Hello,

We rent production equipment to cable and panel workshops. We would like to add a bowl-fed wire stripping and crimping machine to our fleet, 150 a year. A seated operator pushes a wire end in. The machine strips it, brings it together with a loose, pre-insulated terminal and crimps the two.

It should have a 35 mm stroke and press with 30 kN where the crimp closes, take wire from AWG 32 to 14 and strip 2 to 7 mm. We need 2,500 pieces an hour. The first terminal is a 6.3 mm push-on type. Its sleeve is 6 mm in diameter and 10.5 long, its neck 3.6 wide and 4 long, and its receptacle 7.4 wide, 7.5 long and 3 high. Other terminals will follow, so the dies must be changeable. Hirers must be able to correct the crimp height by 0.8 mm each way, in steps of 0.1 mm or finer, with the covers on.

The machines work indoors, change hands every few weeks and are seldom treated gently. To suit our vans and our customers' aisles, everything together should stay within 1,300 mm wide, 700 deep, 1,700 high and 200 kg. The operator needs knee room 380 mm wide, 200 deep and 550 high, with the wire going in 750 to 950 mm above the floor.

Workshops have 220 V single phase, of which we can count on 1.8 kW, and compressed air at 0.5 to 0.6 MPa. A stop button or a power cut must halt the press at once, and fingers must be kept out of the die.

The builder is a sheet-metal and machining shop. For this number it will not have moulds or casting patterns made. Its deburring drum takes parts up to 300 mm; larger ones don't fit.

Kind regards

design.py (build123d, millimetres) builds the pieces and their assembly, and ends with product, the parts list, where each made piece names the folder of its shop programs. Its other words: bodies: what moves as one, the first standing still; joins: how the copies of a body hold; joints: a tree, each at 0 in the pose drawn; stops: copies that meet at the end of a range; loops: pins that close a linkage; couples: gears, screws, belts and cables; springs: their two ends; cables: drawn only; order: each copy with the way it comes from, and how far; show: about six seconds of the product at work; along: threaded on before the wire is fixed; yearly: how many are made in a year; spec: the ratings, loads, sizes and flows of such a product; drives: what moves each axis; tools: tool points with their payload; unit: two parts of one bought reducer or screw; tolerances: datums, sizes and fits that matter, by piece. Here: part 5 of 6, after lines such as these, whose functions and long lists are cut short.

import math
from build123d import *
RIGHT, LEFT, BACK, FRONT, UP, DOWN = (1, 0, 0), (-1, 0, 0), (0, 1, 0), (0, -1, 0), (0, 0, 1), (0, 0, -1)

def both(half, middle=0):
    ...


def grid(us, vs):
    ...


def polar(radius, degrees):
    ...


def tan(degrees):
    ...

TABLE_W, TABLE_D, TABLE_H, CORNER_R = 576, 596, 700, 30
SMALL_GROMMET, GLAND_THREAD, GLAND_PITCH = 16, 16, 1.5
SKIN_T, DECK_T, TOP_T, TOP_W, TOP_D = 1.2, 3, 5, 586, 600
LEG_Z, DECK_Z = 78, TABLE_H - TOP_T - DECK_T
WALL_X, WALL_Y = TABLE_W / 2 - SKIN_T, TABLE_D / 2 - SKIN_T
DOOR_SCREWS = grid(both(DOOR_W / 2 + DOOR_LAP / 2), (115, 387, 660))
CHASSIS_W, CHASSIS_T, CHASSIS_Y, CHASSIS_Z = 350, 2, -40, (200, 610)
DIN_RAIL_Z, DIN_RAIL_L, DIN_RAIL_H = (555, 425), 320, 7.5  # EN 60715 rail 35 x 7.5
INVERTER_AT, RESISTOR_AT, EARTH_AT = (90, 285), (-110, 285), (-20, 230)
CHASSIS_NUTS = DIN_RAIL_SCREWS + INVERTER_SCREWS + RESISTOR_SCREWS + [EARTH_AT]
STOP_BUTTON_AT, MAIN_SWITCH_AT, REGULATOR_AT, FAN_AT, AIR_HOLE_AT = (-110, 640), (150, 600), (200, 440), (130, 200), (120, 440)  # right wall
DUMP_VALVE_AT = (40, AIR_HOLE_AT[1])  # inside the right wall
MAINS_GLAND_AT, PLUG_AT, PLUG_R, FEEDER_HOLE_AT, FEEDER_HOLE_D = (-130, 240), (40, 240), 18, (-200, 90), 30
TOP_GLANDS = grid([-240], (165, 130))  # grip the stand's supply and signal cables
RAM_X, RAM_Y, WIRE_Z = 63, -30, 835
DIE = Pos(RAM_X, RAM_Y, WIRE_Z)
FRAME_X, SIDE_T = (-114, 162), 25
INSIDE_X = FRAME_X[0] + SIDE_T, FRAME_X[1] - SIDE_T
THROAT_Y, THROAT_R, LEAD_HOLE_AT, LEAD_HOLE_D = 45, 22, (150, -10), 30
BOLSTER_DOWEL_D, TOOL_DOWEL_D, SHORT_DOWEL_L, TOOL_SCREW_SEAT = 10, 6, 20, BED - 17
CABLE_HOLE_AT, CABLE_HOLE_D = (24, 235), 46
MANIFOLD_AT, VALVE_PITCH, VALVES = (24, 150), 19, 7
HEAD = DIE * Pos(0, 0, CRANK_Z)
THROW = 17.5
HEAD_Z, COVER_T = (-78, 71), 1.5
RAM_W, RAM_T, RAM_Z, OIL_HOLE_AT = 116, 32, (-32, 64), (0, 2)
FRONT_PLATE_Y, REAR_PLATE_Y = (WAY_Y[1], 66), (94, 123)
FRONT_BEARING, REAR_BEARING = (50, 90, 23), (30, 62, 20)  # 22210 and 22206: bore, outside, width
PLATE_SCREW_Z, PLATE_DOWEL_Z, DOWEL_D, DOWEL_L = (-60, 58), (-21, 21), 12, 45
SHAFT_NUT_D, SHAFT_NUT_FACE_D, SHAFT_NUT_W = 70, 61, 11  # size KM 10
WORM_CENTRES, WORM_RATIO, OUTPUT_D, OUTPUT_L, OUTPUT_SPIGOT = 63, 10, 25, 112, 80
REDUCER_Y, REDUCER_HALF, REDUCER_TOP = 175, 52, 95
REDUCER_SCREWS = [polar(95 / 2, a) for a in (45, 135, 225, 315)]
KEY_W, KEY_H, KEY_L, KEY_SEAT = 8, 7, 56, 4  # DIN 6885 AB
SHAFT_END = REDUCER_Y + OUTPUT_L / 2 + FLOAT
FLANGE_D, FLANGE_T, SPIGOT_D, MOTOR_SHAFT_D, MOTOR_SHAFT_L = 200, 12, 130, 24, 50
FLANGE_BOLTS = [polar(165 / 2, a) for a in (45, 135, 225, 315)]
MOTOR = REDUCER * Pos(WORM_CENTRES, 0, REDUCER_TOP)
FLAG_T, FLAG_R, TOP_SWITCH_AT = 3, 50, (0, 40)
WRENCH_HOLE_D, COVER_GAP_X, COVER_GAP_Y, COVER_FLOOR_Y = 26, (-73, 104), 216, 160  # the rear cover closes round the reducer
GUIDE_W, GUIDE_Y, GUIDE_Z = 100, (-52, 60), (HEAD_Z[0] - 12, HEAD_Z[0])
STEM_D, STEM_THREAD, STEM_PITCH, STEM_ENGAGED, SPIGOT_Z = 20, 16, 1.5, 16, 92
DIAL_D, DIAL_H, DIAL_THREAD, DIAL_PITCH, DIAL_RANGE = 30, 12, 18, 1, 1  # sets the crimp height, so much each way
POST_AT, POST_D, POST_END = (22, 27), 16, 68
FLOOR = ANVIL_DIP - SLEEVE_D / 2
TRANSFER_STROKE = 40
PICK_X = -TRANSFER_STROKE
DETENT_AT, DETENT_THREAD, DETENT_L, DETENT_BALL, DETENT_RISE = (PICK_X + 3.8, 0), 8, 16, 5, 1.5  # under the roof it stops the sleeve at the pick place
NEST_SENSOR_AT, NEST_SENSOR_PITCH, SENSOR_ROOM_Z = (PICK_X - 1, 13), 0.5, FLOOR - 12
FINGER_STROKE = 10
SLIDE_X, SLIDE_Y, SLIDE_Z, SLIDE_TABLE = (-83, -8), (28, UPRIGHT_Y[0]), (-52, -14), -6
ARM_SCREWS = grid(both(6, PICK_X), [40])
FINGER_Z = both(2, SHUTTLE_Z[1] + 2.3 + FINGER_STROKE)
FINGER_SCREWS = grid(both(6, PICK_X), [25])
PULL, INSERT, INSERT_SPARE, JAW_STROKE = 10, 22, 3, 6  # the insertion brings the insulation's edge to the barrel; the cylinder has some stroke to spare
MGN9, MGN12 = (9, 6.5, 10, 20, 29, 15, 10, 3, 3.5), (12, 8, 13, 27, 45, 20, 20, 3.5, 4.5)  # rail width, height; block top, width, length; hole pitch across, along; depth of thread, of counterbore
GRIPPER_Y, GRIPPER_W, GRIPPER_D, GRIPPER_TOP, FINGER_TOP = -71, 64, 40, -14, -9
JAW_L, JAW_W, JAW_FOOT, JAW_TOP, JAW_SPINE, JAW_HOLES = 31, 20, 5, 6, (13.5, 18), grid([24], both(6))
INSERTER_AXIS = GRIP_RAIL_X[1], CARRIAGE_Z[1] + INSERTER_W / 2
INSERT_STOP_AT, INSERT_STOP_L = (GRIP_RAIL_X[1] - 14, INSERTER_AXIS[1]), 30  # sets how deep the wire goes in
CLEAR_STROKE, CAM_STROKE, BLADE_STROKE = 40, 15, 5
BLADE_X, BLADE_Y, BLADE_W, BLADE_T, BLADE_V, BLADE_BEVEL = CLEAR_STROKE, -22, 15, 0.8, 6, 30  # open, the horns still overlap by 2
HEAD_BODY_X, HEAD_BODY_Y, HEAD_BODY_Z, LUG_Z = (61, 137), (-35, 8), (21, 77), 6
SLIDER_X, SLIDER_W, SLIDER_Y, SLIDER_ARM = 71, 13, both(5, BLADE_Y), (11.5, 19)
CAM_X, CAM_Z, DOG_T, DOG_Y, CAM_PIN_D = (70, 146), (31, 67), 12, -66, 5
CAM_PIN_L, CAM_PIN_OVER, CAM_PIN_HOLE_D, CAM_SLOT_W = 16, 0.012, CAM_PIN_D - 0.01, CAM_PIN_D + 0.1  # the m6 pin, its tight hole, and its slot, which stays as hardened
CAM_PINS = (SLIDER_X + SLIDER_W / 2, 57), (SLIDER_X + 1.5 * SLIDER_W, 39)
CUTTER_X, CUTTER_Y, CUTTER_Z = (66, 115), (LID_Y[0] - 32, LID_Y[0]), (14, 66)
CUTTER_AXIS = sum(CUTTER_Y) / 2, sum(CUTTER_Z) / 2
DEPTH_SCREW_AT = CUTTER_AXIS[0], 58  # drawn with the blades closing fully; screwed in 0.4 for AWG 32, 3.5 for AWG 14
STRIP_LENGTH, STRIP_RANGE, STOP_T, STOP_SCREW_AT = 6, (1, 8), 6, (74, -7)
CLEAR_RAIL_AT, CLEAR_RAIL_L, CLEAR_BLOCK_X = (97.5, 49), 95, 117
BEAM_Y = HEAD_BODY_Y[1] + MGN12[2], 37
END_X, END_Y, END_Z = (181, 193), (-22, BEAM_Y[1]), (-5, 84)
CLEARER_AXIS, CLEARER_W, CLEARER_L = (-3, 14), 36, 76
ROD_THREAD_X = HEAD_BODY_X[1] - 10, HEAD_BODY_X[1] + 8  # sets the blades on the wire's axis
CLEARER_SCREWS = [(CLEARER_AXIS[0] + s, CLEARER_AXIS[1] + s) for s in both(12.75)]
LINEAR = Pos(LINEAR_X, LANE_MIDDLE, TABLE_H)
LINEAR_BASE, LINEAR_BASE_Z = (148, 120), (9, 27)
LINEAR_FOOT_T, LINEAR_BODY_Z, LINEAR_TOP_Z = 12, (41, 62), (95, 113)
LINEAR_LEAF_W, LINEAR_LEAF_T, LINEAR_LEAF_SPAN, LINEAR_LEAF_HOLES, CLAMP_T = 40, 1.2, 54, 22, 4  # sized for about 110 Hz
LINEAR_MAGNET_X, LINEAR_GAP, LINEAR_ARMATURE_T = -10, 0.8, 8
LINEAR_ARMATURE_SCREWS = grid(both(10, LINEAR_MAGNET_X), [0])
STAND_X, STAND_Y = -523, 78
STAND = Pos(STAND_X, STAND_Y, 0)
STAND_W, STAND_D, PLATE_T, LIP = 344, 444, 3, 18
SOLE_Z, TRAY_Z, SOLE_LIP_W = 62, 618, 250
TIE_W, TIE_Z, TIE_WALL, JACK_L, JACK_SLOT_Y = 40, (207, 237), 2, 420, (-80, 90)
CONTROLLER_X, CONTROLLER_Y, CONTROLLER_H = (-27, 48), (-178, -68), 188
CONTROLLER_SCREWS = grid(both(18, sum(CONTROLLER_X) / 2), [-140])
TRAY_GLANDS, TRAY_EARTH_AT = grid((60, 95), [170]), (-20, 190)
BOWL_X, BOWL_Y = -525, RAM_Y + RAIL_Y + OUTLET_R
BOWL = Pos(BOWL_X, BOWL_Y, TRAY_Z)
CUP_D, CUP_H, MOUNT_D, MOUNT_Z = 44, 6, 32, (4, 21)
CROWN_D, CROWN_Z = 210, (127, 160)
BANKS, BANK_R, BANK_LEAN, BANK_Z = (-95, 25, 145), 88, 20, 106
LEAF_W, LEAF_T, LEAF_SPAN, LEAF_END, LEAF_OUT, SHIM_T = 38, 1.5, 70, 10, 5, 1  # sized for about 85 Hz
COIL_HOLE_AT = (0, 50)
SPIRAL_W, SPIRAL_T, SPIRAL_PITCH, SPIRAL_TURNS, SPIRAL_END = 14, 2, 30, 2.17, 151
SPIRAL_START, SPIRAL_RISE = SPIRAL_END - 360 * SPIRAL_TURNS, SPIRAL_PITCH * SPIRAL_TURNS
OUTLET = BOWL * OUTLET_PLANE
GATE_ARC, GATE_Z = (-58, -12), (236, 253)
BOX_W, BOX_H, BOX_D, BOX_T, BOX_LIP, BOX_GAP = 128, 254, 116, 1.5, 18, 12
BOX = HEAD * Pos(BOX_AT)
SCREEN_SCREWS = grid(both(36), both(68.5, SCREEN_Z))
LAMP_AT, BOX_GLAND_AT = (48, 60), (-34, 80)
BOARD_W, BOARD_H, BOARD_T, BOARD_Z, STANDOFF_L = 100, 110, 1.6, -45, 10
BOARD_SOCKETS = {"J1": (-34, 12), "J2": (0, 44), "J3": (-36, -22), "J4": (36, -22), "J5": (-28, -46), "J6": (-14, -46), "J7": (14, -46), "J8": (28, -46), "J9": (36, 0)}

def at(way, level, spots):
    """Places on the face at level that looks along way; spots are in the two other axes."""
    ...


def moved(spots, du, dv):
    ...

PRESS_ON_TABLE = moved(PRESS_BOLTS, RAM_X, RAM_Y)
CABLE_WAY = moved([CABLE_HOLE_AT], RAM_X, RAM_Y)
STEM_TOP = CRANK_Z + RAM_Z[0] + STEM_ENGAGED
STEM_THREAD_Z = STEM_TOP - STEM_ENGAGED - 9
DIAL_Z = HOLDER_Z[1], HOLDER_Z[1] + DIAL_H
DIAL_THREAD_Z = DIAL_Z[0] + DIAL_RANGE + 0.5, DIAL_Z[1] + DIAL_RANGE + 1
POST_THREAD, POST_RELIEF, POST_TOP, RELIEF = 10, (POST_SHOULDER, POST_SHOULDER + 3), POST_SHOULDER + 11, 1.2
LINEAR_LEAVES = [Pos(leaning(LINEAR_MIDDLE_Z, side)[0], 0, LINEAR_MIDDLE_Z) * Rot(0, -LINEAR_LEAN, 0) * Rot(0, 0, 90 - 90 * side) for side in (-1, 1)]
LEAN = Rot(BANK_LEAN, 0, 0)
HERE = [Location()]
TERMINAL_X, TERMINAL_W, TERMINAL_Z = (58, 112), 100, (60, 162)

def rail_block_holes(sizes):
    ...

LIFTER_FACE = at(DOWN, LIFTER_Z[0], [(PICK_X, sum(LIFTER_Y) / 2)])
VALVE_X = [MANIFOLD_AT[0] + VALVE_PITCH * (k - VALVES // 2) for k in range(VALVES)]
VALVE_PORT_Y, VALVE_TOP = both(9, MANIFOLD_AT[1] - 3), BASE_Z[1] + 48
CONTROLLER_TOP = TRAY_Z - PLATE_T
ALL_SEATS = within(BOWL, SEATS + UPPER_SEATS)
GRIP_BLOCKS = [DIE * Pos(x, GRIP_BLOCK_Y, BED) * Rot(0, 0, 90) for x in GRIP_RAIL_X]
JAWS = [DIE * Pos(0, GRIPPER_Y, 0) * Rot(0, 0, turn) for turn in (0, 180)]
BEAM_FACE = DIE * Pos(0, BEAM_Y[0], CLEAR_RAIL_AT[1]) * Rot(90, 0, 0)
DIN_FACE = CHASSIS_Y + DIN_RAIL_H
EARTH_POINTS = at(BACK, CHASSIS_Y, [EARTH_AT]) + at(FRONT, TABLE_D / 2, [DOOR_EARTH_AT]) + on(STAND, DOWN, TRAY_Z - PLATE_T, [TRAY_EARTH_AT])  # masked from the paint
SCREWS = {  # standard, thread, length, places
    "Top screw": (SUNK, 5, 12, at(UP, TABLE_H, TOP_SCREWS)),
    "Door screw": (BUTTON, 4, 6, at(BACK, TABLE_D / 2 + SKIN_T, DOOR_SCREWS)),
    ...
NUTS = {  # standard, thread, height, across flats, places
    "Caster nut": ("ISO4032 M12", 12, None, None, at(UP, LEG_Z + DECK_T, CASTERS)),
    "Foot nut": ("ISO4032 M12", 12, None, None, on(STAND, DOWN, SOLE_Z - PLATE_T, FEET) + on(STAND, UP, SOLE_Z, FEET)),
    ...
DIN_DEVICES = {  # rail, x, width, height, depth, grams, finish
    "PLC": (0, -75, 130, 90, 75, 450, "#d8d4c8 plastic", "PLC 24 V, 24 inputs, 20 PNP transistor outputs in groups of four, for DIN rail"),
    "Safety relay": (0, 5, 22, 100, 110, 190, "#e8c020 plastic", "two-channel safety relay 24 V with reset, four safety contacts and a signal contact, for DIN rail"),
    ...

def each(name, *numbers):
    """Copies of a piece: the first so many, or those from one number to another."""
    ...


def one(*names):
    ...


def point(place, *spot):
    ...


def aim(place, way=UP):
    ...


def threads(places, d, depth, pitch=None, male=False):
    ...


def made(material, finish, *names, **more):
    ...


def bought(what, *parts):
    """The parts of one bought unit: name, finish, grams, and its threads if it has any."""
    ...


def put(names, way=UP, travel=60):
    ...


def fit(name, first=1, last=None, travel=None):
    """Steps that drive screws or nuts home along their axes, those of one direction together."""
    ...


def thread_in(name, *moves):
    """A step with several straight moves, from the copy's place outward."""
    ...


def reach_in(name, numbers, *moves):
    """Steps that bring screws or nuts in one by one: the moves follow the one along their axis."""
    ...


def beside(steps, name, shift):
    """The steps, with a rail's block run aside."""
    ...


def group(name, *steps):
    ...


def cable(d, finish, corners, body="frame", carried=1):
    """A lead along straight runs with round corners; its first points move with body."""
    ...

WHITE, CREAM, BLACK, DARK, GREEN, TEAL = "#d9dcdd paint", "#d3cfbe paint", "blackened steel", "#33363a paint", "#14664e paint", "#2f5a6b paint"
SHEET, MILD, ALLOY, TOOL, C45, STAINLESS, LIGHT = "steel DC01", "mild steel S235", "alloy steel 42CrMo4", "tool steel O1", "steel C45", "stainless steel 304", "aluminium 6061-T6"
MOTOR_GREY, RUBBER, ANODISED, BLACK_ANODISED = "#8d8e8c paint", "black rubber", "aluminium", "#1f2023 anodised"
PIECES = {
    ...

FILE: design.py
    **made(C45, BLACK, "Stripper body", threads=threads(at(RIGHT, HEAD_BODY_X[1], [CLEARER_AXIS]), 6, 12)),
    **made(C45, BLACK, "Height dial", threads=threads([Pos(0, 0, DIAL_Z[1])], DIAL_THREAD, DIAL_H, DIAL_PITCH)),
    **made(C45, BLACK, "Blade cam", threads=threads(at(RIGHT, CAM_X[1], [DEPTH_SCREW_AT]), 5, DOG_T)),
    **made(LIGHT, BLACK_ANODISED, "Upright", "Transfer arm", "Carriage", "Stripper beam", "End plate", "Oil box", "Track bar", "Sensor post", "Linear top"),
    **made(LIGHT, DARK, "Drive crown", threads=threads(at(UP, CROWN_Z[1], [(0, 0)]), 10, 22)),
    **made("cast iron", "cast iron", "Way plate", "Gib"),
    **made("cast iron", "#45484d paint", "Drive base"),
    **made(ALLOY, "steel", "Eccentric shaft", "Upper slide", "Lower slide"),
    **made(ALLOY, BLACK, "Punch holder", "Anvil holder"),
    **made(ALLOY, BLACK, "Ram", threads=threads(at(DOWN, RAM_Z[0], [(0, 0)]), STEM_THREAD, STEM_ENGAGED + 3, STEM_PITCH)),
    **made(ALLOY, BLACK, "Stem", threads=threads([Pos(0, 0, STEM_TOP)], STEM_THREAD, STEM_TOP - STEM_THREAD_Z, STEM_PITCH, True)
           + threads([Pos(0, 0, DIAL_THREAD_Z[1])], DIAL_THREAD, DIAL_THREAD_Z[1] - DIAL_THREAD_Z[0], DIAL_PITCH, True)),
    **made(C45, "steel", "Guide post", threads=threads([Pos(0, 0, POST_TOP)], POST_THREAD, POST_TOP - POST_RELIEF[1], male=True)),
    **made("phosphor bronze", "phosphor bronze", "Slide block", "Oil box lid"),
    **made("phosphor bronze", "phosphor bronze", "Guide plate", threads=threads(at(UP, GUIDE_Z[1], [POST_AT]), POST_THREAD, GUIDE_Z[1] - GUIDE_Z[0])),
    **made("brass C360", "brass", "Mount cup"),
    **made(TOOL, "steel", "Sleeve punch", "Barrel punch", "Sleeve anvil", "Barrel anvil", "Right jaw", "Left jaw", "Blade"),
    **made(STAINLESS, "stainless steel", "Wire guide", "Wire stop", "Track", "Track strip", "Nest strip", "Nest roof", "Blow pipe", "Track shim", "Magnet shim"),
    **made(STAINLESS, "stainless steel", "Rim plate", "Outlet floor", "Outlet brace", "Selector", "Outlet fence"),
    **made("PA12", "#2a2b2e plastic", "Scrap funnel"),
    **made(STAINLESS, GREEN, "Bowl wall", "Bowl floor", "Spiral", "Ramp"),
    **made(STAINLESS, TEAL, "Return pan", "Pan guard", inside=GREEN),
    **made(SHEET, DARK, "Head cover", "Rear cover", "Scrap cup", "Cup tab"),
    **made(SHEET, CREAM, "Linear cover", "Shroud", "Control box"),
    **made(SHEET, "#17191c paint", "Control box front"),
    **made("aluminium 5052-H32", "#55595d paint", "Notice plate"),
    **made(MILD, CREAM, "Linear base"),
    **made(MILD, DARK, "Linear weight", "Linear body"),
    **made(MILD, BLACK, "Flag", "Linear clamp", "Leaf clamp", "Leaf shim"),
    **made("spring steel", BLACK, "Linear leaf spring", "Bowl leaf spring"),
    **made("FR4", "green plastic", "Interface board"),
    **{name: {"bought": f"{standard} M{size}x{length}"} for name, (standard, size, length, _) in SCREWS.items()},
    **{name: {"bought": sizes[0]} for name, sizes in NUTS.items()},
    **{name: {"bought": what, "finish": finish, "grams": grams} for name, (*_, grams, finish, what) in DIN_DEVICES.items()},
    **{name: {"bought": what} for name, what in (("Box nut", "CLINCH M3"), ("Clinch nut", "CLINCH M4"), ("Deck nut", "CLINCH M5"), ("Cable gland", "GLAND M16"), ("Jack rod", f"ROD M12x{JACK_L}"),
                                                ("Bolster dowel", f"ISO2338 {BOLSTER_DOWEL_D}x{SHORT_DOWEL_L}"), ("Tool dowel", f"ISO2338 {TOOL_DOWEL_D}x{SHORT_DOWEL_L}"),
                                                ("Bowl stud", "ROD M10x45"), ("Bowl washer", "ISO7089 M10"), ("Bowl nut", "DIN1587 M10"), ("Standoff", f"STANDOFF M3x{STANDOFF_L}"))},
    **bought(f"hardened dowel pin ISO 8735 {DOWEL_D} m6 x {DOWEL_L}", ("Dowel", "steel", 36)),  # its thread for pulling it out is not drawn
    **bought(f"hardened dowel pin ISO 8734 {CAM_PIN_D} m6 x {CAM_PIN_L}", ("Cam pin", "steel", 2.4)),
    **bought("levelling caster with 48 wheel and M12 stem, 150 kg", ("Caster", "#cfc6ab paint", 380, threads([Pos(0, 0, LEG_Z + 20)], 12, 20, male=True)), ("Caster pad", RUBBER, 110), ("Caster knob", "#a8231c plastic", 20), ("Caster wheel", "black plastic", 60)),
    **bought("levelling foot 80 with M12 stem", ("Foot", "#1b1c1f plastic", 170, threads([Pos(0, 0, SOLE_Z + 22)], 12, SOLE_Z - 2, male=True))),
    **bought("thrust collar 13 x 32 x 10", ("Jack collar", BLACK, 50)),
    **bought("large washer DIN 9021, 10.5 x 30 x 2.5", ("Shaft washer", "zinc steel", 12)),
    **bought(f"hexagon spacer M6 x {BOX_GAP}, male and female", ("Box spacer", "zinc steel", 8, threads(HERE, 6, 10, male=True), threads([Pos(0, 0, BOX_GAP)], 6, 9.5))),
    **bought("set screw M4 x 6 with brass tip", ("Dial screw", BLACK, 0.5, threads(HERE, 4, 5.5, male=True))),
    **bought("rail EN 60715 35 x 7.5", ("DIN rail", "zinc steel", 110)),
    **bought("inverter 230 V single phase, 1.5 kW 7 A, with heat sink, its own fan, brake chopper and safe torque off", ("Inverter", "#2b2d30 plastic", 1300)),
    **bought("brake resistor 100 ohm 150 W", ("Brake resistor", ANODISED, 250)),
    **bought("earth ring terminal M4, 2.5 mm2", ("Earth lug", "tin", 1)),
    **bought("toothed lock washer DIN 6798 A 4.3", ("Toothed washer", "zinc steel", 0.2)),
    **bought(f"rubber grommet for a hole of {SMALL_GROMMET} in sheet of {SKIN_T}", ("Air grommet", RUBBER, 1)),
    **bought(f"rubber grommet for a hole of {SMALL_GROMMET} in sheet of {PLATE_T}", ("Coil grommet", RUBBER, 2)),
    **bought(f"rubber blind grommet for a hole of {WRENCH_HOLE_D} in sheet of {COVER_T}", ("Blanking plug", RUBBER, 4)),
    **bought(f"rubber grommet for a hole of {FEEDER_HOLE_D} in plate of {TOP_T}", ("Feeder grommet", RUBBER, 4)),
    **bought(f"rubber grommet for a hole of {CABLE_HOLE_D} in plate of {TOP_T + DECK_T}", ("Press grommet", RUBBER, 8)),
    **bought("P-clip for 4 mm tube", ("Tube clip", "stainless steel", 1)),
    **bought("flat diffuse fibre-optic head 24 x 6 x 2, with its twin fibre", ("Wire sensor", "#2a2b2e plastic", 2)),
    **bought("mains plug 250 V 16 A with earth", ("Mains plug", "black plastic", 55)),
    **bought("fan 92 x 25, 24 V 2 W", ("Fan", "black plastic", 90, threads(at(UP, 0, grid(both(41.25), both(41.25))), 4, 12))),
    **bought("two-pole main switch 250 V 20 A", ("Main switch", "grey plastic", 130, threads(at(UP, 0, grid(both(18), both(18))), 4, 12)), ("Main switch handle", "#c0281e plastic", 20)),
    **bought("latching emergency stop button 22 mm, two break contacts", ("Stop button", "#c0281e plastic", 60, threads(HERE, 22, 16, 1, True))),
    **bought("locking ring M22 x 1", ("Stop button ring", "black plastic", 4, threads([Pos(0, 0, 8)], 22, 8, 1))),
    **bought("filter regulator G1/4 with venting shut-off valve, 0.5 to 0.6 MPa", ("Filter regulator", "#b9bcc0 paint", 380, threads(at(LEFT, 0, grid(both(14), [0])), 4, 10))),
    **bought("valve bank, seven 5/2 solenoid valves 24 V 2.5 W", ("Valve bank", ANODISED, 950)),
    **bought("3/2 solenoid dump valve G1/4 with silencer, 24 V 2.5 W", ("Dump valve", ANODISED, 180, threads(at(RIGHT, 0, grid(both(14), [0])), 4, 10))),
    **bought("2/2 solenoid valve 24 V 2.5 W", ("Blow valve", "black plastic", 90)),
    **bought("sealed spherical roller bearing 22210, 50 x 90 x 23", ("Front bearing outer ring", "steel", 260), ("Front bearing inner ring", "steel", 340)),
    **bought("sealed spherical roller bearing 22206, 30 x 62 x 20", ("Rear bearing outer ring", "steel", 130), ("Rear bearing inner ring", "steel", 160)),
    **bought("self-locking shaft nut M50 x 1.5", ("Shaft nut", "steel", 140, threads([Pos(0, 0, SHAFT_NUT_W)], FRONT_BEARING[0], SHAFT_NUT_W, 1.5))),
    **bought(f"parallel key DIN 6885 AB {KEY_W} x {KEY_H} x {KEY_L}", ("Key", "steel", 24)),
    **bought("inductive proximity switch M12 x 1, range 4, 24 V PNP", ("Top centre switch", "chrome", 25, threads(HERE, 12, 45, 1, True))),
    **bought("inductive proximity switch M5 x 0.5, 24 V PNP", ("Nest sensor", "chrome", 4, threads(HERE, 5, 25, NEST_SENSOR_PITCH, True))),
    **bought(f"light ball plunger M{DETENT_THREAD} x {DETENT_L}, 4 N", ("Detent", "steel", 4, threads(HERE, DETENT_THREAD, DETENT_L, male=True))),
    **bought("worm gearbox NMRV 063, 10:1, input 90 B5",
             ("Reducer case", "#b7b6b0 paint", 2900, threads(at(FRONT, -REDUCER_HALF, REDUCER_SCREWS), 8, 14), threads(at(UP, REDUCER_TOP, moved(FLANGE_BOLTS, WORM_CENTRES, 0)), 10, FLANGE_T)),
             ("Worm wheel", "phosphor bronze", 2000), ("Worm", "steel", 680), ("Wheel bearing", "steel", 240), ("Worm bearing", "steel", 110)),
    **bought("induction motor IEC 90 B5, 230 V 1.5 kW 5.9 A, 1400 rpm, with spring-applied brake 16 N m, 24 V 30 W, and its self-returning hand release",
             ("Motor frame", MOTOR_GREY, 3900), ("Motor stator", "copper", 6200), ("Motor rotor", "steel", 4500), ("Motor brake", "steel", 2400), ("Motor bearing", "steel", 130), ("Motor cowl", "#9b9b97 paint", 280), ("Motor grille", "#1d2025 plastic", 90), ("Motor rating plate", "#3d382e paint", 12)),
    **bought("ball rail MGN9C x 70", ("Grip rail", "steel", 27), ("Grip rail block", "steel", 16, threads(rail_block_holes(MGN9), 3, MGN9[7]))),
    **bought("ball rail MGN12H x 95", ("Clearing rail", "steel", 62), ("Clearing rail block", "steel", 54, threads(rail_block_holes(MGN12), 3, MGN12[7]))),
    **bought("double-acting air cylinder 25 x 15 with flow controls and reed switches", ("Blade cylinder", ANODISED, 210), ("Blade rod", "chrome", 45, threads(at(RIGHT, CAM_X[1] - DOG_T, [CUTTER_AXIS]), 5, 11))),

    **bought(f"three-position air cylinder 20 x {PULL} + {INSERT + INSERT_SPARE} with flow controls and reed switches", ("Insert cylinder", ANODISED, 300), ("Insert rod", "chrome", 50, threads(at(BACK, BEAM_Y[0], [INSERTER_AXIS]), 5, 12))),
    **bought("double-acting air cylinder 20 x 40 with flow controls and reed switches", ("Clearing cylinder", "#8e8f8a paint", 220, threads(at(LEFT, END_X[1], CLEARER_SCREWS), 5, 12)),
             ("Clearing rod", "chrome", 70, threads(at(RIGHT, ROD_THREAD_X[1], [CLEARER_AXIS]), 6, ROD_THREAD_X[1] - ROD_THREAD_X[0], male=True))),
    **bought("air cylinder 10 x 40 with slide table, flow controls and reed switches", ("Transfer slide", "#2a2b2e paint", 150), ("Transfer table", "#2a2b2e paint", 60, threads(at(UP, SLIDE_TABLE, ARM_SCREWS), 3, 6))),
    **bought(f"guided air cylinder 8 x {FINGER_STROKE} with reed switches", ("Finger cylinder", ANODISED, 28), ("Finger cylinder plate", "steel", 15, threads(at(DOWN, FINGER_Z[1], FINGER_SCREWS), 3, 5))),
    **bought("twin air cylinder 16 with rack and pinion and reed switches, parallel gripper of 12 stroke, 90 N a finger",
             ("Gripper", "#8a8780 paint", 260), ("Gripper pinion", "steel", 3), ("Gripper finger", "steel", 30, threads(at(UP, FINGER_TOP, JAW_HOLES), 3, FINGER_TOP - GRIPPER_TOP - 0.5))),
    **bought("rubber mount 28 x 9 M5", ("Linear mount", RUBBER, 14, threads(HERE, 5, TOP_T, male=True), threads([Pos(0, 0, LINEAR_BASE_Z[0])], 5, 6))),
    **bought("rubber mount 32 x 17 M8", ("Bowl mount", RUBBER, 45, threads([Pos(0, 0, MOUNT_Z[1] + 10)], 8, 10, male=True), threads([Pos(0, 0, MOUNT_Z[0])], 8, MOUNT_Z[0] + 14, male=True))),
    **bought("feeder magnet 230 V 15 W with armature", ("Linear magnet", "#2a2b2e paint", 190), ("Linear armature", "steel", 50, threads(at(UP, LINEAR_TOP_Z[0], LINEAR_ARMATURE_SCREWS), 4, LINEAR_ARMATURE_T))),
    **bought("feeder magnet 230 V 80 W with armature", ("Bowl magnet", "#2a2b2e paint", 1700), ("Bowl armature", "steel", 300)),
    **bought("infrared fork sensor 24 V", ("Infrared fork", "#8a867d paint", 45)),
    **bought("variable-frequency feeder controller 230 V 1.5 A, 40 to 120 Hz", ("Feeder controller", "#cfcfcb paint", 700, threads(at(UP, CONTROLLER_TOP, CONTROLLER_SCREWS), 5, 10)), ("Controller knob", "black plastic", 15), ("Controller socket", "#85878a plastic", 15)),
    **bought("touch panel 5 inch, 24 V 5 W", ("Touch panel", "#2c2d2f plastic", 300, threads(at(BACK, 0, SCREEN_SCREWS), 3, 5)), ("Touch glass", "#66675f plastic", 40)),
    **bought("push button 16 mm, 24 V", ("Push button", "stainless steel", 20, threads(HERE, 16, 16, 1, True))),
    **bought("snap-in pilot lamp 8 mm, 24 V", ("Pilot lamp", "#8c8c84 plastic", 4)),
    **bought("gooseneck LED lamp 24 V 3 W", ("Gooseneck lamp", "#c9cacb paint", 220, threads([Pos(*LAMP_AT, 10 - BOX_H / 2)], 10, 10, 1, True))),
}

BODIES = {
    "frame": one("Table shell"),
    "crank": one("Eccentric shaft", "Key", "Bearing spacer", "Shaft nut", "Front bearing inner ring", "Rear bearing inner ring", "Worm wheel", "Flag", "Shaft washer", "Shaft bolt"),
    "rotor": one("Motor rotor", "Worm"),
    "ram": one("Ram", "Stem", "Stem nut", "Height dial", "Dial screw", "Punch holder", "Set bolt", "Barrel punch", "Sleeve punch", "Punch screw"),
    "slide block": one("Slide block"),
    "transfer": one("Transfer table", "Shuttle", "Transfer arm", "Finger cylinder") + each("Arm screw") + each("Lifter screw"),
    "finger": one("Finger cylinder plate", "Transfer finger") + each("Finger screw"),
    "carriage": one("Carriage", "Gripper", "Wire guide", "Insert cylinder") + each("Grip rail block", 2) + each("Carriage screw") + each("Gripper screw") + each("Wire guide screw") + each("Insert cylinder screw"),
    "pinion": one("Gripper pinion"),
    "right jaw": one("Gripper finger", "Right jaw") + each("Jaw screw", 2),
    "left jaw": one("Gripper finger-2", "Left jaw") + each("Jaw screw", 3, 4),
    "stripper": one("Stripper body", "Stripper lid", "Clearing rail block", "Clearing rod", "Rod nut", "Blade cylinder", "Stop bracket", "Stop screw") + each("Stripper screw") + each("Lid screw") + each("Cutter screw") + each("Bracket screw"),
    "cam": one("Blade cam", "Blade rod", "Cam screw", "Depth screw", "Depth nut"),
    "upper blade": one("Upper slide", "Cam pin", "Blade", "Blade screw"),
    "lower blade": one("Lower slide", "Cam pin-2", "Blade-2", "Blade screw-2"),
    "wire stop": one("Wire stop", "Wire sensor", "Wire sensor screw"),
    "track": one("Linear top", "Linear armature", "Track shim", "Track bar", "Track", "Track strip") + each("Linear clamp", 3, 4) + each("Linear leaf screw", 5, 8) + each("Linear armature screw") + each("Bar screw") + each("Track screw") + each("Strip screw"),
    "bowl": one("Drive crown", "Bowl armature", "Return pan", "Pan guard", "Bowl wall", "Rim plate", "Spiral", "Ramp", "Bowl hub", "Bowl floor", "Bowl stud", "Bowl washer", "Bowl nut")
    + one("Outlet floor", "Outlet brace", "Selector", "Outlet fence") + each("Pan screw")
    + each("Spring seat", 4, 6) + each("Crown seat screw") + each("Leaf shim", 4, 6) + each("Leaf clamp", 4, 6) + each("Leaf screw", 7, 12) + each("Armature screw"),
}


def joined(how, host, names):
    return [[name, one(host)[0], how] for name in names]


SHELL_CLINCHED, CHASSIS_CLINCHED = each("Clinch nut", len(DOOR_SCREWS)), each("Clinch nut", len(DOOR_SCREWS) + 1, len(DOOR_SCREWS + CHASSIS_NUTS))
JOINS = [  # the table and the stand are MIG welded, the bowl TIG welded
    *joined("weld", "Table shell", one("Knee panel", "Table floor", "Table deck")),
    *joined("weld", "Knee panel", one("Table floor", "Chassis")),
    *joined("weld", "Stand sole", each("Outer post", 2)),
    *joined("weld", "Stand tray", each("Inner post", 2)),
    *joined("weld", "Stand tie", each("Inner post", 2)),
    *joined("weld", "Return pan", one("Bowl wall", "Pan guard", "Ramp", "Outlet brace")),
    *joined("weld", "Bowl wall", one("Spiral", "Rim plate", "Outlet floor")),
    *joined("weld", "Outlet floor", one("Outlet brace", "Selector", "Outlet fence")),
    *joined("weld", "Scrap cup", one("Cup tab")),
    *joined("clamp", "Tube clip", one("Blow pipe")),
    *joined("press", "Left side plate", one("Bolster dowel")),
    *joined("press", "Right side plate", one("Bolster dowel-2")),
    *joined("press", "Bolster", each("Tool dowel", 2)),
    *joined("press", "Front plate", each("Tool dowel", 3, 4)),
    *joined("press", "Table shell", SHELL_CLINCHED),
    *joined("press", "Chassis", CHASSIS_CLINCHED),
    *joined("press", "Table deck", each("Deck nut", 4)),
    *joined("press", "Control box", each("Box nut", 4)),
    *joined("press", "Control box", each("Standoff", 4)),
    *joined("snap", "Control box front", each("Pilot lamp", 4)),
    *joined("press", "Left side plate", each("Dowel", 4)),
    *joined("press", "Right side plate", each("Dowel", 5, 8)),
    *joined("press", "Front plate", each("Dowel", 2) + each("Dowel", 5, 6)),
    *joined("press", "Rear plate", each("Dowel", 3, 4) + each("Dowel", 7, 8)),
    *joined("press", "Upper slide", one("Cam pin")),
    *joined("press", "Lower slide", one("Cam pin-2")),
    *joined("press", "Eccentric shaft", one("Front bearing inner ring", "Rear bearing inner ring")),
    *joined("glue", "Nest", one("Detent")),  # thread locker
    *joined("glue", "Head cover", one("Notice plate")),
    *joined("glue", "Touch panel", one("Touch glass")),
    *joined("rests", "Table top", one("Scrap cup")),
    *([f"{name}-1", f"DIN rail-{sizes[0] + 1}", "snap"] for name, sizes in DIN_DEVICES.items()),
]


def slide(name, base, moves, spot, axis, limits, **more):
    return {"name": name, "type": "slide", "on": base, "moves": moves, "at": spot, "axis": list(axis), "range": list(limits), **more}


BOWL_SWING, TRACK_SWING = 0.25, 0.25  # degrees and mm each way
# Shut height (stem and nut), crimp height (dial), depth of cut and of insertion (screws and nuts), the blades' place (rod and nut)
# and the stand's height (jack rod and slots) are set once for a job and locked; they are drawn as set, not as joints
JOINTS = [
    {"name": "crank", "type": "hinge", "on": "frame", "moves": "crank", "at": point(HEAD, 0, FRONT_PLATE_Y[0] + FRONT_BEARING[2] / 2, 0), "axis": list(BACK)},
    {"name": "motor", "type": "hinge", "on": "frame", "moves": "rotor", "at": point(MOTOR), "axis": list(UP)},
    slide("ram", "frame", "ram", point(HEAD), UP, (-2 * THROW, 0)),
    slide("slide block", "ram", "slide block", point(HEAD, 0, 0, THROW), RIGHT, both(THROW)),
    slide("transfer", "frame", "transfer", point(DIE, PICK_X, sum(SLIDE_Y) / 2, SLIDE_Z[1]), RIGHT, (0, TRANSFER_STROKE)),
    slide("finger", "transfer", "finger", point(DIE * LIFTER_FACE[0]), DOWN, (0, FINGER_STROKE)),
    slide("insert", "frame", "carriage", point(GRIP_BLOCKS[0]), BACK, (-PULL, INSERT)),
    slide("grip", "carriage", "right jaw", point(JAWS[0], JAW_STROKE, 0, GRIPPER_TOP), LEFT, (0, JAW_STROKE)),
    {"name": "pinion", "type": "hinge", "on": "carriage", "moves": "pinion", "at": point(JAWS[0], 0, 0, GRIPPER_TOP - 14), "axis": list(UP)},
    slide("left jaw", "carriage", "left jaw", point(JAWS[1], JAW_STROKE, 0, GRIPPER_TOP), RIGHT, (0, JAW_STROKE)),
    slide("stripper", "frame", "stripper", point(BEAM_FACE, CLEAR_BLOCK_X, 0, MGN12[1]), LEFT, (0, CLEAR_STROKE)),
    slide("cut", "stripper", "cam", point(DIE, CUTTER_X[1], SLIDER_Y[0], sum(CAM_Z) / 2), LEFT, (0, CAM_STROKE)),
    slide("upper blade", "stripper", "upper blade", point(DIE, CAM_PINS[0][0], BLADE_Y, CAM_PINS[0][1]), DOWN, (0, BLADE_STROKE)),
    slide("lower blade", "stripper", "lower blade", point(DIE, CAM_PINS[1][0], BLADE_Y, CAM_PINS[1][1]), UP, (0, BLADE_STROKE)),
    slide("strip length", "stripper", "wire stop", point(DIE, *STOP_SCREW_AT, 0), BACK, [v - STRIP_LENGTH for v in STRIP_RANGE], holds_by=one("Stop screw", "Wire stop")),
    slide("track", "frame", "track", point(LINEAR * LINEAR_LEAVES[0], LINEAR_LEAF_T / 2, 0, 0), aim(LINEAR_LEAVES[1], RIGHT), both(TRACK_SWING), flexes="Linear leaf spring-1"),
    {"name": "bowl", "type": "screw", "on": "frame", "moves": "bowl", "at": point(BOWL, 0, 0, BANK_Z), "axis": list(UP), "pitch": round(2 * math.pi * BANK_R * tan(BANK_LEAN)), "range": list(both(BOWL_SWING)), "flexes": "Bowl leaf spring-1"},
]


def leaf_spring(name, middle, span, body):
    return {"copy": name, "from": ["frame", point(middle, 0, 0, -span / 2)], "to": [body, point(middle, 0, 0, span / 2)]}


def air_force(bore, rod=0):
    """Newtons at 0.5 and 0.6 MPa."""
    return {key: round(bar / 10 * math.pi / 4 * (bore**2 - rod**2)) for key, bar in (("rated", 5), ("peak", 6))}


DRIVES = [
    {"joint": "crank", "by": one("Motor stator", "Motor rotor"), "rated": 86, "peak": 190, "speed": 840, "brake": True},  # 10.2 N m x 10 x 0.85
    {"joint": "transfer", "by": one("Transfer slide", "Transfer table"), **air_force(10), "speed": 200},
    {"joint": "finger", "by": one("Finger cylinder", "Finger cylinder plate"), **air_force(8), "speed": 100},
    {"joint": "insert", "by": one("Insert cylinder", "Insert rod"), **air_force(20, 10), "speed": 200},
    {"joint": "grip", "by": one("Gripper", "Gripper finger"), "rated": 180, "peak": 216, "speed": 80},  # both jaws
    {"joint": "stripper", "by": one("Clearing cylinder", "Clearing rod"), **air_force(20, 10), "speed": 300},
    {"joint": "cut", "by": one("Blade cylinder", "Blade rod"), **air_force(25, 10), "speed": 200},
    {"joint": "track", "by": one("Linear magnet", "Linear armature"), "rated": 15, "peak": 25, "speed": 170},
    {"joint": "bowl", "by": one("Bowl magnet", "Bowl armature"), "rated": 9, "peak": 14, "speed": 130},
]

WHOLE_MOTOR = one("Motor frame", "Motor stator", "Motor rotor", "Motor brake", "Motor cowl", "Motor grille", "Motor rating plate") + each("Motor bearing", 2)
WHOLE_REDUCER = one("Reducer case", "Worm wheel", "Worm", "Worm bearing") + each("Wheel bearing", 2)


def spring_bank(k):
    """Bank k, screwed together on the bench: first on its lower seat, then the upper one."""
    seat = ALL_SEATS[k - 1]
    up, out = aim(seat * LEAN, BACK), aim(seat, RIGHT)
    return group(f"bank {k}", put(f"Spring seat-{k}"), *(put(name, up, 10) for name in (f"Bowl leaf spring-{k}", f"Leaf shim-{k}", f"Bowl leaf spring-{k + 3}", f"Leaf clamp-{k}")), fit("Leaf screw", 2 * k - 1, 2 * k),
                 put(f"Leaf shim-{k + 3}", out, LEAF_W + 2), put(f"Spring seat-{k + 3}", up, 10), put(f"Leaf clamp-{k + 3}", out, LEAF_W + 2), fit("Leaf screw", 2 * k + 5, 2 * k + 6))


def bond(k, inward):
    """Steps that bolt an earth lead to the door (1) or the stand (2)."""
    return [fit("Bond screw", k, k), put(f"Earth lug-{k + 1}", inward, 12), put(f"Toothed washer-{k + 1}", inward, 12), fit("Bond nut", k, k)]


ORDER = group(
    "machine",
    group("chassis", put("Chassis"), put(CHASSIS_CLINCHED, FRONT, 10)), group("deck", put("Table deck"), put(each("Deck nut", 4), DOWN, 10)),
    put("Table shell"), put(SHELL_CLINCHED, FRONT, 10), put("Knee panel", UP, 650), put("@chassis", BACK, 400), put("Table floor", DOWN), put("@deck"),
    *(put([f"{name}-{k}" for name in ("Caster", "Caster pad", "Caster knob", "Caster wheel")], DOWN, 30) for k in range(1, 5)), fit("Caster nut", travel=20),
    put("Cable gland", DOWN, 15), fit("Gland nut", 1, 1),
    thread_in("Fan", (-150, 0, 0), (0, 250, 0)), thread_in("Main switch", (-150, 0, 0), (0, 250, 0)), thread_in("Dump valve", (-150, 0, 0), (0, 350, 0)), fit("Wall screw", 1, 10), put("Main switch handle", RIGHT, 30),
    put("Air grommet", RIGHT, 8), put("Filter regulator", RIGHT, 30), reach_in("Wall screw", (11, 12), (-150, 0, 0), (0, 150, 0)), put("Stop button", RIGHT, 50), thread_in("Stop button ring", (-48, 0, 0), (0, 250, 0), (-100, 0, 0), (0, 200, 0)),
    put(each("DIN rail", 2), BACK, 350), fit("DIN rail screw"), *(put(name, BACK, 350) for name in (*DIN_DEVICES, "Inverter", "Brake resistor", "Earth lug", "Toothed washer")), fit("Chassis screw"), fit("Earth screw"),
    put("Table top"), fit("Top screw"), put(one("Press grommet", "Feeder grommet") + each("Cable gland", 5, 6), UP, 15),
    group("upper blade", put("Upper slide"), put("Cam pin", FRONT, 20), put("Blade", BACK, 10), fit("Blade screw", 1, 1)),
    group("lower blade", put("Lower slide"), put("Cam pin-2", FRONT, 20), put("Blade-2", BACK, 10), fit("Blade screw", 2, 2)),
    group("clearing drive", put("End plate"), put(one("Clearing cylinder", "Clearing rod"), RIGHT, 90), fit("Clearing cylinder screw"), put("Rod nut", LEFT, 20)),
    group("wire stop", put("Wire stop"), put("Wire sensor", FRONT, 10), fit("Wire sensor screw")),
    group("insert stop", put("Insert stop screw"), put("Insert stop nut", FRONT, INSERT_STOP_L)), group("blow pipe", put("Blow pipe"), put("Tube clip", LEFT, 20)),
    group("beam",
          put("Stripper beam"), put("@insert stop", BACK, 30), put(one("Clearing rail", "Clearing rail block"), FRONT, 20), fit("Clearing rail screw", 1, 2), beside(fit("Clearing rail screw", 3, 4), "Clearing rail block-1", (-CLEAR_STROKE, 0, 0)),
          put("Stripper body", FRONT, 30), fit("Stripper screw"),
          put("Stop bracket", DOWN, 30), fit("Bracket screw"), put("@wire stop", DOWN, 20), fit("Stop screw"),
          put("@lower blade", FRONT, 40), put("@upper blade", FRONT, 40), put("Blade cam", FRONT, 30), put("Stripper lid", FRONT, 20), fit("Lid screw"),
          put(one("Blade cylinder", "Blade rod"), FRONT, 40), fit("Cutter screw"), fit("Cam screw"), put("Depth nut", RIGHT, 20), fit("Depth screw"),
          put("@clearing drive", RIGHT, 70), fit("End plate screw")),
    group("finger", put(one("Finger cylinder", "Finger cylinder plate")), put("Transfer finger", DOWN, 20), fit("Finger screw")),
    group("transfer",
          put("Upright"), put(one("Transfer slide", "Transfer table"), FRONT, 30), fit("Slide screw"), put("Shuttle", UP, 20), put("Transfer arm", UP, 20), fit("Arm screw"), put("@finger", FRONT, 30), fit("Lifter screw")),
    group("tool",
          put("Bolster"), put(each("Tool dowel", 2), UP, 15), put("Anvil holder"), put("Barrel anvil", FRONT, 30), put("Sleeve anvil", FRONT, 30), fit("Anvil screw"),
          put("Nest"), put("Sensor nut", BACK, 20), put(one("Detent", "Nest sensor"), UP, 30), put(one("Nest strip", "Nest roof"), UP, 10), fit("Nest screw"), fit("Tool screw", 1, 4),
          put("Scrap funnel"), fit("Funnel screw"),
          *(put([f"Grip rail-{k}", f"Grip rail block-{k}"], UP, 20) for k in (1, 2)),
          *(beside(fit("Grip rail screw", first, first + 1), f"Grip rail block-{first // 4 + 1}", (0, shift, 0)) for first, shift in zip((1, 3, 5, 7), (INSERT, -PULL) * 2)),
          put("Carriage"), fit("Carriage screw"), put(one("Gripper", "Gripper pinion", "Gripper finger", "Gripper finger-2")), fit("Gripper screw"), put("Right jaw"), put("Left jaw"), fit("Jaw screw"),
          put("@blow pipe"), fit("Clip screw"), put("Wire guide", FRONT, 20), fit("Wire guide screw"), put(one("Insert cylinder", "Insert rod")), fit("Insert cylinder screw"),
          put("@beam", UP, 150), fit("Tool screw", 7, 8), fit("Insert rod screw")),
    group("ram", put("Ram"), put("Stem nut", DOWN, 20), put("Stem", DOWN, 40)),
    group("punches", put("Punch holder"), put("Barrel punch", FRONT, 30), put("Sleeve punch", FRONT, 30), fit("Punch screw")),
    group("gearing", put("Rear plate"), put(one("Rear bearing outer ring", "Rear bearing inner ring"), BACK, 30), put(WHOLE_REDUCER, BACK, 20), fit("Reducer screw")),
    group("head",
          put("Front plate"), put(each("Tool dowel", 3, 4), DOWN, 15), put(one("Front bearing outer ring", "Front bearing inner ring"), FRONT, 30), put("Eccentric shaft", FRONT, 220), put("Bearing spacer", BACK, 200), put("Shaft nut", BACK, 200),
          put("Way plate", FRONT, 50), put("Slide block", FRONT, 40), put("@ram", FRONT, 50), put(each("Gib", 2), FRONT, 50), fit("Gib screw"),
          put("Guide plate", DOWN, 120), fit("Guide screw"), put("Guide post", DOWN, 20), put("Height dial", DOWN, 55), put("Dial screw", FRONT, 10), put("@punches", DOWN, 70), fit("Set bolt"),
          put("Oil box", FRONT, 30), put("Oil box lid", FRONT, 30), fit("Oil box screw"),
          put("@gearing", BACK, 140), put("Key", BACK, 60), put("Flag", BACK, 20), put("Shaft washer", BACK, 20), fit("Shaft bolt")),
    group("press",
          put("@head"), put("Left side plate", LEFT, 40), put("Right side plate", RIGHT, 40), put(each("Dowel", 4), LEFT, DOWEL_L + 5), put(each("Dowel", 5, 8), RIGHT, DOWEL_L + 5), fit("Plate screw"),
          put(each("Bolster dowel", 2), UP, 15), thread_in("@tool", (0, 0, SHORT_DOWEL_L / 2 + 1), (0, -200, 0)), thread_in("@transfer", (6, 0, 0), (0, 250, 0)),
          fit("Tool screw", 5, 6), put("Base plate", DOWN, 30), fit("Column screw"), fit("Bolster screw"), put("Valve bank", BACK, 200), fit("Valve bank screw"),
          put(WHOLE_MOTOR, UP, 60), *(reach_in("Flange bolt", [k], (x, y, 0)) for k, (x, y) in enumerate(FLANGE_BOLTS, 1)),
          put("Blow valve", LEFT, 20), fit("Blow valve screw"), fit("Oil plug")),
    put("@press", UP, 40), reach_in("Press bolt", (1, 3), (0, 0, -100), (0, -250, 0)), reach_in("Press bolt", (2, 4), (-50, 0, -20), (0, 120, 0)),
    group("cup", put("Scrap cup"), put("Cup tab", FRONT, 20)), thread_in("@cup", (0, 0, 21), (0, -140, 0)), put("Mains plug", BACK, 100),
    group("rear cover", put("Rear cover"), put("Top centre switch", BACK, 30), fit("Switch nut", travel=26), put("Blanking plug", BACK, 10)),
    put("@rear cover", BACK, 150), put("Head cover", FRONT, 190), fit("Cover screw"), put("Notice plate", FRONT, 10),
    group("box", put("Control box"), put(each("Standoff", 4), BACK, 12), put(each("Box nut", 2), UP, 10), put(each("Box nut", 3, 4), DOWN, 10), put("Cable gland-2", DOWN, 15), fit("Gland nut", 2, 2),
          put("Interface board", FRONT, 140), fit("Board screw"), put("Gooseneck lamp", DOWN, 12), fit("Lamp nut")),
    put(each("Box spacer", 4), RIGHT, 20), put("@box", RIGHT, 40), fit("Box mount screw"),
    group("box front", put("Control box front"), put(one("Touch panel", "Touch glass"), FRONT, 40), fit("Panel screw"), put(each("Push button", 2), FRONT, 40), fit("Button nut", travel=32), put(each("Pilot lamp", 4), FRONT, 20)),
    thread_in("@box front", (0, -33, 0), (0, 0, BOX_H + 20)), fit("Box screw"),
    group("linear top", put("Linear top"), put("Linear armature", DOWN, 20), fit("Linear armature screw")),
    group("linear feeder",
          put("Linear base"), put("Linear weight"), put("Linear body"), fit("Linear foot screw"), put("Linear magnet"), fit("Linear magnet screw"), put("@linear top"),
          put(each("Linear leaf spring", 2), FRONT, 60), put(each("Linear clamp", 4), FRONT, 60), fit("Linear leaf screw"),
          put("Track shim"), put("Track bar"), fit("Bar screw"), put("Track"), reach_in("Track screw", (1, 2, 3), (0, 0, -6), (0, -80, 0)), put("Track strip"), fit("Strip screw"),
          put("Linear cover", FRONT, 20), put("Linear cover-2", BACK, 20), fit("Linear cover screw")),
    put(each("Linear mount", 4), UP, 10), put("@linear feeder", UP, 40), fit("Linear mount screw"),
    put("Sensor post", BACK, 40), reach_in("Sensor post screw", (1, 2), (130, 0, -30), (0, 320, 0)), put("Infrared fork", BACK, 70), fit("Fork screw"),
    group("door", put("Rear door"), *bond(1, FRONT)), put("@door", BACK, 20), fit("Door screw"),
    group("stand top", put("Stand tray"), put(one("Coil grommet") + each("Cable gland", 3, 4), UP, 10), fit("Gland nut", 3, 4), *bond(2, DOWN), put(each("Inner post", 2), DOWN, 20), put("Stand tie", DOWN, 120)),
    group("crown", put("Drive crown"), put("Bowl armature", DOWN, 20), fit("Armature screw"), put("Bowl stud", UP, 30)),
    *(spring_bank(k) for k in (1, 2, 3)),
    group("bowl drive",
          put("Drive base"), put(each("Bowl mount", 3), DOWN, 15), put("Magnet shim"), put("Bowl magnet", UP, 100), fit("Magnet screw"),
          *([put(f"@bank {k}"), *fit("Base seat screw", 2 * k - 1, 2 * k)] for k in (1, 2, 3)), put("@crown"), fit("Crown seat screw"),
          *(put(f"Shroud-{k + 1}", (*polar(1, bank + 65), 0), 30) for k, bank in enumerate(BANKS)), fit("Shroud screw")),
    group("bowl wall", put("Bowl wall"), put("Spiral", DOWN, 100), put("Rim plate", (*polar(1, sum(GATE_ARC) / 2), 0), 20)),
    group("outlet", put("Outlet floor"), put(one("Selector", "Outlet fence"), UP, 20), put("Outlet brace", DOWN, 20)),
    group("bowl", put("Return pan"), put("@bowl wall"), thread_in("Ramp", (0, 0, 3), (*polar(-30, SPIRAL_START), 0), (0, 0, 110)), put("@outlet", aim(OUTLET, (*polar(1, 218), 0)), 60), put("Pan guard")),
    group("jack", put("Jack rod"), put("Jack nut-2", DOWN, 40), put("Jack nut-3", UP, 280)),
    group("stand",
          put("Stand sole"), put(each("Outer post", 2)), put(each("Foot nut", 4), DOWN, 20), put(each("Foot", 4), DOWN, 40), fit("Foot nut", 5, 8, 25),
          put("Jack collar"), put("@jack", UP, 40), fit("Jack nut", 1, 1, 20), put("@stand top", UP, 400), thread_in("Jack nut-4", (0, 0, 240), (0, -250, 0)),
          fit("Post bolt"), *(reach_in("Post nut", numbers, (x, 0, 0), (0, y, 0)) for numbers, x, y in (((1, 2), -40, -200), ((3, 4), -40, 200), ((5, 6), 40, 200), ((7, 8), 40, -200))),
          put(one("Feeder controller", "Controller knob", "Controller socket"), FRONT, 160), fit("Controller screw"),
          put(each("Mount cup", 3), UP, 20), put("@bowl drive", UP, 30), fit("Mount nut"),
          put("@bowl", UP, 40), fit("Pan screw"), put("Bowl hub", UP, 40), thread_in("Bowl floor", (0, 0, 16), (*polar(9, SPIRAL_END - 185), 0), (0, 0, 110)), put("Bowl washer", UP, 20), put("Bowl nut", UP, 20)),
    put("@stand", LEFT, 100),
)["steps"]


def terminal(name, side, along=0, out=20):
    """A terminal on the top (1) or bottom (-1) of a device on the rails."""
    rail, x, _, height = DIN_DEVICES[name][:4]
    return Vector(x + along, DIN_FACE + out, DIN_RAIL_Z[rail] + side * height / 2)


def jumper(d, finish, start, end, level):
    """From one terminal to another, across at this height."""
    return cable(d, finish, [start, (start.X, start.Y, level), (end.X, end.Y, level), end])


def below(hole, end, level):
    """The run from a hole in the table top down to this height, and on to a terminal."""
    return [(*hole, TABLE_H + 40), (*hole, level), (end.X, end.Y, level), end]


def way(du, dv):
    """A lead's place in the hole behind the press."""
    return CABLE_WAY[0][0] + du, CABLE_WAY[0][1] + dv


def feeder_way(du, dv):
    return FEEDER_HOLE_AT[0] + du, FEEDER_HOLE_AT[1] + dv


def local(unit, *spots):
    return [(unit * Pos(spot)).position for spot in spots]


def tube(valve, port, body, *spots, finish=RUBBER):
    """A 4 mm air tube from a cylinder to a port of the valve bank."""
    x, y = VALVE_X[valve], VALVE_PORT_Y[port]
    return cable(4, finish, local(DIE, *spots, (x, y, spots[-1][2]), (x, y, VALVE_TOP)), body)


def side_way(side, k, out, y):
    """A lead's run outside the left (0) or right (1) side plate, from y back to place k in its hole (None: the middle), and in."""
    sign, (dy, dz) = 2 * side - 1, (0, 0) if k is None else polar(9.5, 45 * k)
    x, (hole_y, z) = FRAME_X[side] + sign * out, moved([LEAD_HOLE_AT], dy, dz)[0]
    return [(x, y, z), (x, hole_y, z), (INSIDE_X[side] - sign * 16, hole_y, z)]


def reed_lead(body, spots, place, along):
    """From a cylinder's reed switches to the PLC."""
    return cable(2.5, RUBBER, [*local(DIE, *spots), *below(way(*place), terminal("PLC", 1, along), ABOVE)], body)


def stand_lead(d, finish, k, start, end, level):
    """From the feeder controller through a gland in the tray, in a loop between stand and table, and through a gland in the table top."""
    (x, z), tray_gland, gap = start, point(STAND, *TRAY_GLANDS[k], 0)[:2], -TOP_W / 2 - 36 + 14 * k
    high, top_gland = TABLE_H + 60 + 15 * k, TOP_GLANDS[k]
    return cable(d, finish, [(x, CONTROLLER_BACK, z), (x, tray_gland[1], z), (*tray_gland, z), (*tray_gland, 700 - 15 * k), (gap, tray_gland[1], 700 - 15 * k), (gap, tray_gland[1], 560), (gap, top_gland[1], 560),
                             (gap, top_gland[1], high), (*top_gland, high), *below(top_gland, end, level)[1:]])


def panel_run(socket, *spots):
    """From a socket of the interface board to a part of the control box."""
    x, y = BOARD_SOCKETS[socket]
    return local(BOX, (x, BOX_D - STANDOFF_L - BOARD_T, BOARD_Z + y), (x, 78, BOARD_Z + y), *spots)


def pair(corners, apart=(1.2, 0, 0)):
    """The two cores of a 24 V load or contact, side by side."""
    return [cable(1.5, finish, [Vector(corner) + Vector(apart) * side for corner in corners]) for finish, side in ((RED, 1), (BLUE, -1))]


GREY, EARTH, LIVE, RED, BLUE, HOSE = "grey rubber", "#9db52e plastic", "#5a3a22 plastic", "#c0281e plastic", "#2848a0 plastic", "#d8d4c8 plastic"
ABOVE, BETWEEN, UNDER = DIN_RAIL_Z[0] + 80, sum(DIN_RAIL_Z) / 2 - 2, DIN_RAIL_Z[1] - 64
SWITCH_X, (SWITCH_Y, SWITCH_Z) = WALL_X - 45, MAIN_SWITCH_AT
INVERTER_LEFT, INVERTER_FACE = INVERTER_AT[0] - 52, CHASSIS_Y + 130
STUD, DOOR_LUG, TRAY_LUG = ((place * Pos(0, 0, 1)).position for place in EARTH_POINTS)
BOX_GLAND, TOP_SWITCH = point(BOX, *BOX_GLAND_AT, -BOX_H / 2), point(HEAD, TOP_SWITCH_AT[0], SHAFT_END + FLAG_T + 47, TOP_SWITCH_AT[1])
MOTOR_GLAND, BRAKE_GLAND = (point(MOTOR, 92, TERMINAL_W / 2 + 18, z) for z in (86, 135))
DUMP_X, (DUMP_Y, DUMP_Z) = WALL_X - 20, DUMP_VALVE_AT
TRAY_GLAND, COIL_HOLE, CONTROLLER_BACK = point(STAND, *TRAY_GLANDS[0], 0)[:2], point(BOWL, *COIL_HOLE_AT, 0)[:2], STAND_Y + CONTROLLER_Y[1]

# Supply rails
#   220 V, 16 A: plug, main switch, breaker C16, filter; from there the 24 V supply and the contactor.
#   220 V behind the contactor: inverter (7 A) for the motor (5.9 A), track driver (1 A) for the linear magnet,
#     feeder controller (1.5 A) for the bowl magnet. The inverter brakes the ram at the top into its resistor.
#   24 V, 5 A: PLC, safety relay, fan, sensors, and through the control cable the interface board and touch panel.
#   24 V behind the safety relay: the motor's brake (1.3 A), the inverter's safe torque off, contactor coil, dump valve,
#     and the two groups of PLC outputs that feed the other eight valves (0.1 A each, common on 0 V).
#   Air, 0.5 to 0.6 MPa: filter regulator, dump valve, valve bank, blow valve.
# PLC outputs, 16 of 20, all PNP: seven cylinder valves, blow valve, inverter run, track driver run, feeder controller run,
#   and through the interface board four pilot lamps and the work lamp.
# PLC inputs, 20 of 24: top centre switch, nest sensor, infrared fork, the safety relay's signal contact, the two buttons, the wire sensor's
#   amplifier, which starts the cycle, and 13 reed switches, one at each place of the six air axes; no move starts before the last is reported.
# The stop button opens both channels of the safety relay: the motor loses its torque, the springs close its brake, and the air is dumped.
#   That, or a loss of power, stops the crank within 50 degrees. A guard's switch goes in series with the button, at the terminal strip.
#   The crank is turned by hand with the button pressed and the brake's lever held up.
# Earth: leads of their own to inverter, press and rear door; motor, stand, feeder controller and both magnets have a core in their cables.
MAINS = [
    cable(9, RUBBER, [(*PLUG_AT, PLUG_R), (*MAINS_GLAND_AT, PLUG_R), (*MAINS_GLAND_AT, 140), (SWITCH_X, MAINS_GLAND_AT[1], 140), (SWITCH_X, MAINS_GLAND_AT[1], SWITCH_Z), (SWITCH_X, SWITCH_Y + 24, SWITCH_Z)]),
    cable(6, LIVE, [(SWITCH_X, SWITCH_Y, SWITCH_Z - 24), (SWITCH_X, SWITCH_Y, BETWEEN), (terminal("Breaker", 1).X, SWITCH_Y, BETWEEN), terminal("Breaker", 1) + (0, 0, 22), terminal("Breaker", 1)]),
    cable(3, EARTH, [(SWITCH_X, SWITCH_Y + 14, SWITCH_Z - 24), (SWITCH_X, SWITCH_Y + 14, 170), (STUD.X, SWITCH_Y + 14, 170), STUD + (0, 40, -5), STUD + (0, 0, -5)]),
    cable(3, EARTH, [STUD + (5, 0, 0), STUD + (5, 40, 0), (INVERTER_LEFT, STUD.Y + 55, STUD.Z)]),
    cable(3, EARTH, [STUD + (-5, 0, 0), STUD + (-5, 160, 0), (STUD.X - 5, STUD.Y + 160, ABOVE), (*PRESS_ON_TABLE[1], ABOVE), (*PRESS_ON_TABLE[1], DECK_Z - 10)]),
    cable(3, EARTH, [STUD + (-3, 0, 4), STUD + (-3, 90, 4), (-40, 150, 130), (-100, 230, 130), (DOOR_LUG.X + 5, 270, DOOR_LUG.Z), DOOR_LUG + (5, 0, 0)]),
    cable(3, EARTH, [(TRAY_GLAND[0] - 3, TRAY_GLAND[1] + 3, 592), (TRAY_LUG.X + 5, TRAY_LUG.Y, 592), TRAY_LUG + (5, 0, 0)]),
    jumper(6, LIVE, terminal("Breaker", -1), terminal("Mains filter", -1), UNDER),
    jumper(6, LIVE, terminal("Mains filter", 1), terminal("Contactor", 1, -12), BETWEEN + 2),
    jumper(5, LIVE, terminal("Mains filter", 1, -12, 34), terminal("Power supply", -1, 0, 34), BETWEEN),
    jumper(5, LIVE, terminal("Contactor", -1, 12), terminal("Track driver", -1), UNDER + 3),
    cable(6, LIVE, [terminal("Contactor", -1), terminal("Contactor", -1) + (0, 0, -60), terminal("Contactor", -1) + (0, 60, -60), (INVERTER_LEFT, DIN_FACE + 80, 326)]),
    cable(5, LIVE, [(INVERTER_LEFT, 30, RESISTOR_AT[1]), (RESISTOR_AT[0], 30, RESISTOR_AT[1]), (RESISTOR_AT[0], CHASSIS_Y + 22, RESISTOR_AT[1])]),
    cable(9, RUBBER, [(100, INVERTER_FACE, 245), (*way(10, 10), 245), (*way(10, 10), 765), (MOTOR_GLAND[0], 265, 765), (MOTOR_GLAND[0], 265, MOTOR_GLAND[2]), MOTOR_GLAND]),
    cable(5, RUBBER, [*local(LINEAR, (-2, 20, 82), (-2, 60, 82)), *below(feeder_way(6, -6), terminal("Track driver", 1, 12, 48), BETWEEN)[:1], (*feeder_way(6, -6), BETWEEN), (72, 100, BETWEEN), terminal("Track driver", 1, 12, 48) + (0, 0, 18), terminal("Track driver", 1, 12, 48)]),
    stand_lead(7, RUBBER, 0, (STAND_X + 10, 560), terminal("Contactor", -1, -12, 36), UNDER),
    cable(5, RUBBER, [(COIL_HOLE[0], CONTROLLER_BACK, 585), (*COIL_HOLE, 585), (*COIL_HOLE, TRAY_Z + 87), (COIL_HOLE[0], BOWL_Y + 30, TRAY_Z + 87)]),
]

SIGNALS = [
    jumper(4, BLUE, terminal("Power supply", 1, -12), terminal("PLC", 1, 58), ABOVE),
    jumper(4, BLUE, terminal("Power supply", 1, 0, 32), terminal("Safety relay", 1, 0, 32), ABOVE),
    jumper(4, BLUE, terminal("Power supply", 1, 12), terminal("Terminal strip", 1, -26), ABOVE),
    jumper(5, BLUE, terminal("PLC", -1, 50, 8), terminal("Terminal strip", -1, -20, 8), BETWEEN + 4),
    jumper(3, BLUE, terminal("Safety relay", -1, 6, 44), terminal("Terminal strip", -1), BETWEEN + 6),
    jumper(3, BLUE, terminal("PLC", -1, 30, 40), terminal("Track driver", 1, -12, 40), BETWEEN),
    cable(3, BLUE, [terminal("Safety relay", -1), terminal("Contactor", 1, 10)]),
    jumper(3, BLUE, terminal("Safety relay", 1, -6, 12), terminal("PLC", 1, 60, 12), ABOVE - 10),
    cable(3, BLUE, [terminal("Safety relay", -1, -6, 60), terminal("Safety relay", -1, -6, 60) + (0, 0, -18), (-1, 75, BETWEEN - 2), (-1, 75, 312), (INVERTER_LEFT, 75, 312)]),
    cable(4, GREY, [BRAKE_GLAND, (BRAKE_GLAND[0] + 12, 280, BRAKE_GLAND[2]), (BRAKE_GLAND[0] + 12, 280, 790), (*way(-8, 1), 790), *below(way(-8, 1), terminal("Safety relay", 1, 6, 42), ABOVE + 10)[1:]]),
    cable(3, BLUE, [(DUMP_X + 4, DUMP_Y, DUMP_Z + 52), (DUMP_X + 4, DUMP_Y, BETWEEN + 28), (200, DUMP_Y, BETWEEN - 4), (11, DIN_FACE + 30, BETWEEN - 4), terminal("Safety relay", -1, 6, 30)]),

    cable(3, BLUE, [terminal("PLC", -1, 38, 26), terminal("PLC", -1, 38, 26) + (0, 0, -210), (-37, 60, 300), (INVERTER_LEFT, 60, 300)]),
    *pair([terminal("Terminal strip", -1, 24), terminal("Terminal strip", -1, 24) + (0, 0, -120), (200, FAN_AT[0], 400), (WALL_X - 12, FAN_AT[0], 300), (WALL_X - 12, FAN_AT[0], FAN_AT[1] + 46)], (2, 0, 0)),
    cable(4, GREY, [(TABLE_W / 2 - 45, *STOP_BUTTON_AT), (228, *STOP_BUTTON_AT), (228, DIN_FACE + 52, STOP_BUTTON_AT[1]), (5, DIN_FACE + 52, STOP_BUTTON_AT[1]), terminal("Safety relay", 1, 0, 52)]),
    cable(8, RUBBER, [*local(BOX, (BOARD_SOCKETS["J1"][0], BOX_D - STANDOFF_L - BOARD_T, BOARD_Z + BOARD_SOCKETS["J1"][1]), (*BOX_GLAND_AT, BOARD_Z + BOARD_SOCKETS["J1"][1])), (*BOX_GLAND[:2], 880),
                      *local(DIE, *side_way(1, None, 42, 95)[:2], (60, *LEAD_HOLE_AT)), *below(way(-11, 10), terminal("Terminal strip", 1, 22), ABOVE + 15)]),
    cable(6, GREY, [*local(DIE, (VALVE_X[4], MANIFOLD_AT[1] + 50, VALVE_TOP - 10)), (*way(12, -8), WIRE_Z + VALVE_TOP - 10), *below(way(12, -8), terminal("Terminal strip", 1, 10), ABOVE + 5)[1:]]),
    cable(3.5, RUBBER, [TOP_SWITCH, (TOP_SWITCH[0], 275, TOP_SWITCH[2]), (TOP_SWITCH[0] + 18, 275, 800), *below(way(0, 18), terminal("PLC", 1, 40), ABOVE)]),
    cable(2.5, RUBBER, [*local(DIE, (*NEST_SENSOR_AT, FLOOR - 25.2), (*NEST_SENSOR_AT, -38), (-30, 24, -38), (62, 24, -38), (62, 110, -38), (50, 215, -38)), *below(way(18, 2), terminal("PLC", 1, 30), ABOVE)]),
    reed_lead("frame", [(SLIDE_X[0], 32, -20), (-134, 32, -20), *side_way(0, 1, 20, 70), (-60, 215, -30)], (-18, 0), 20),
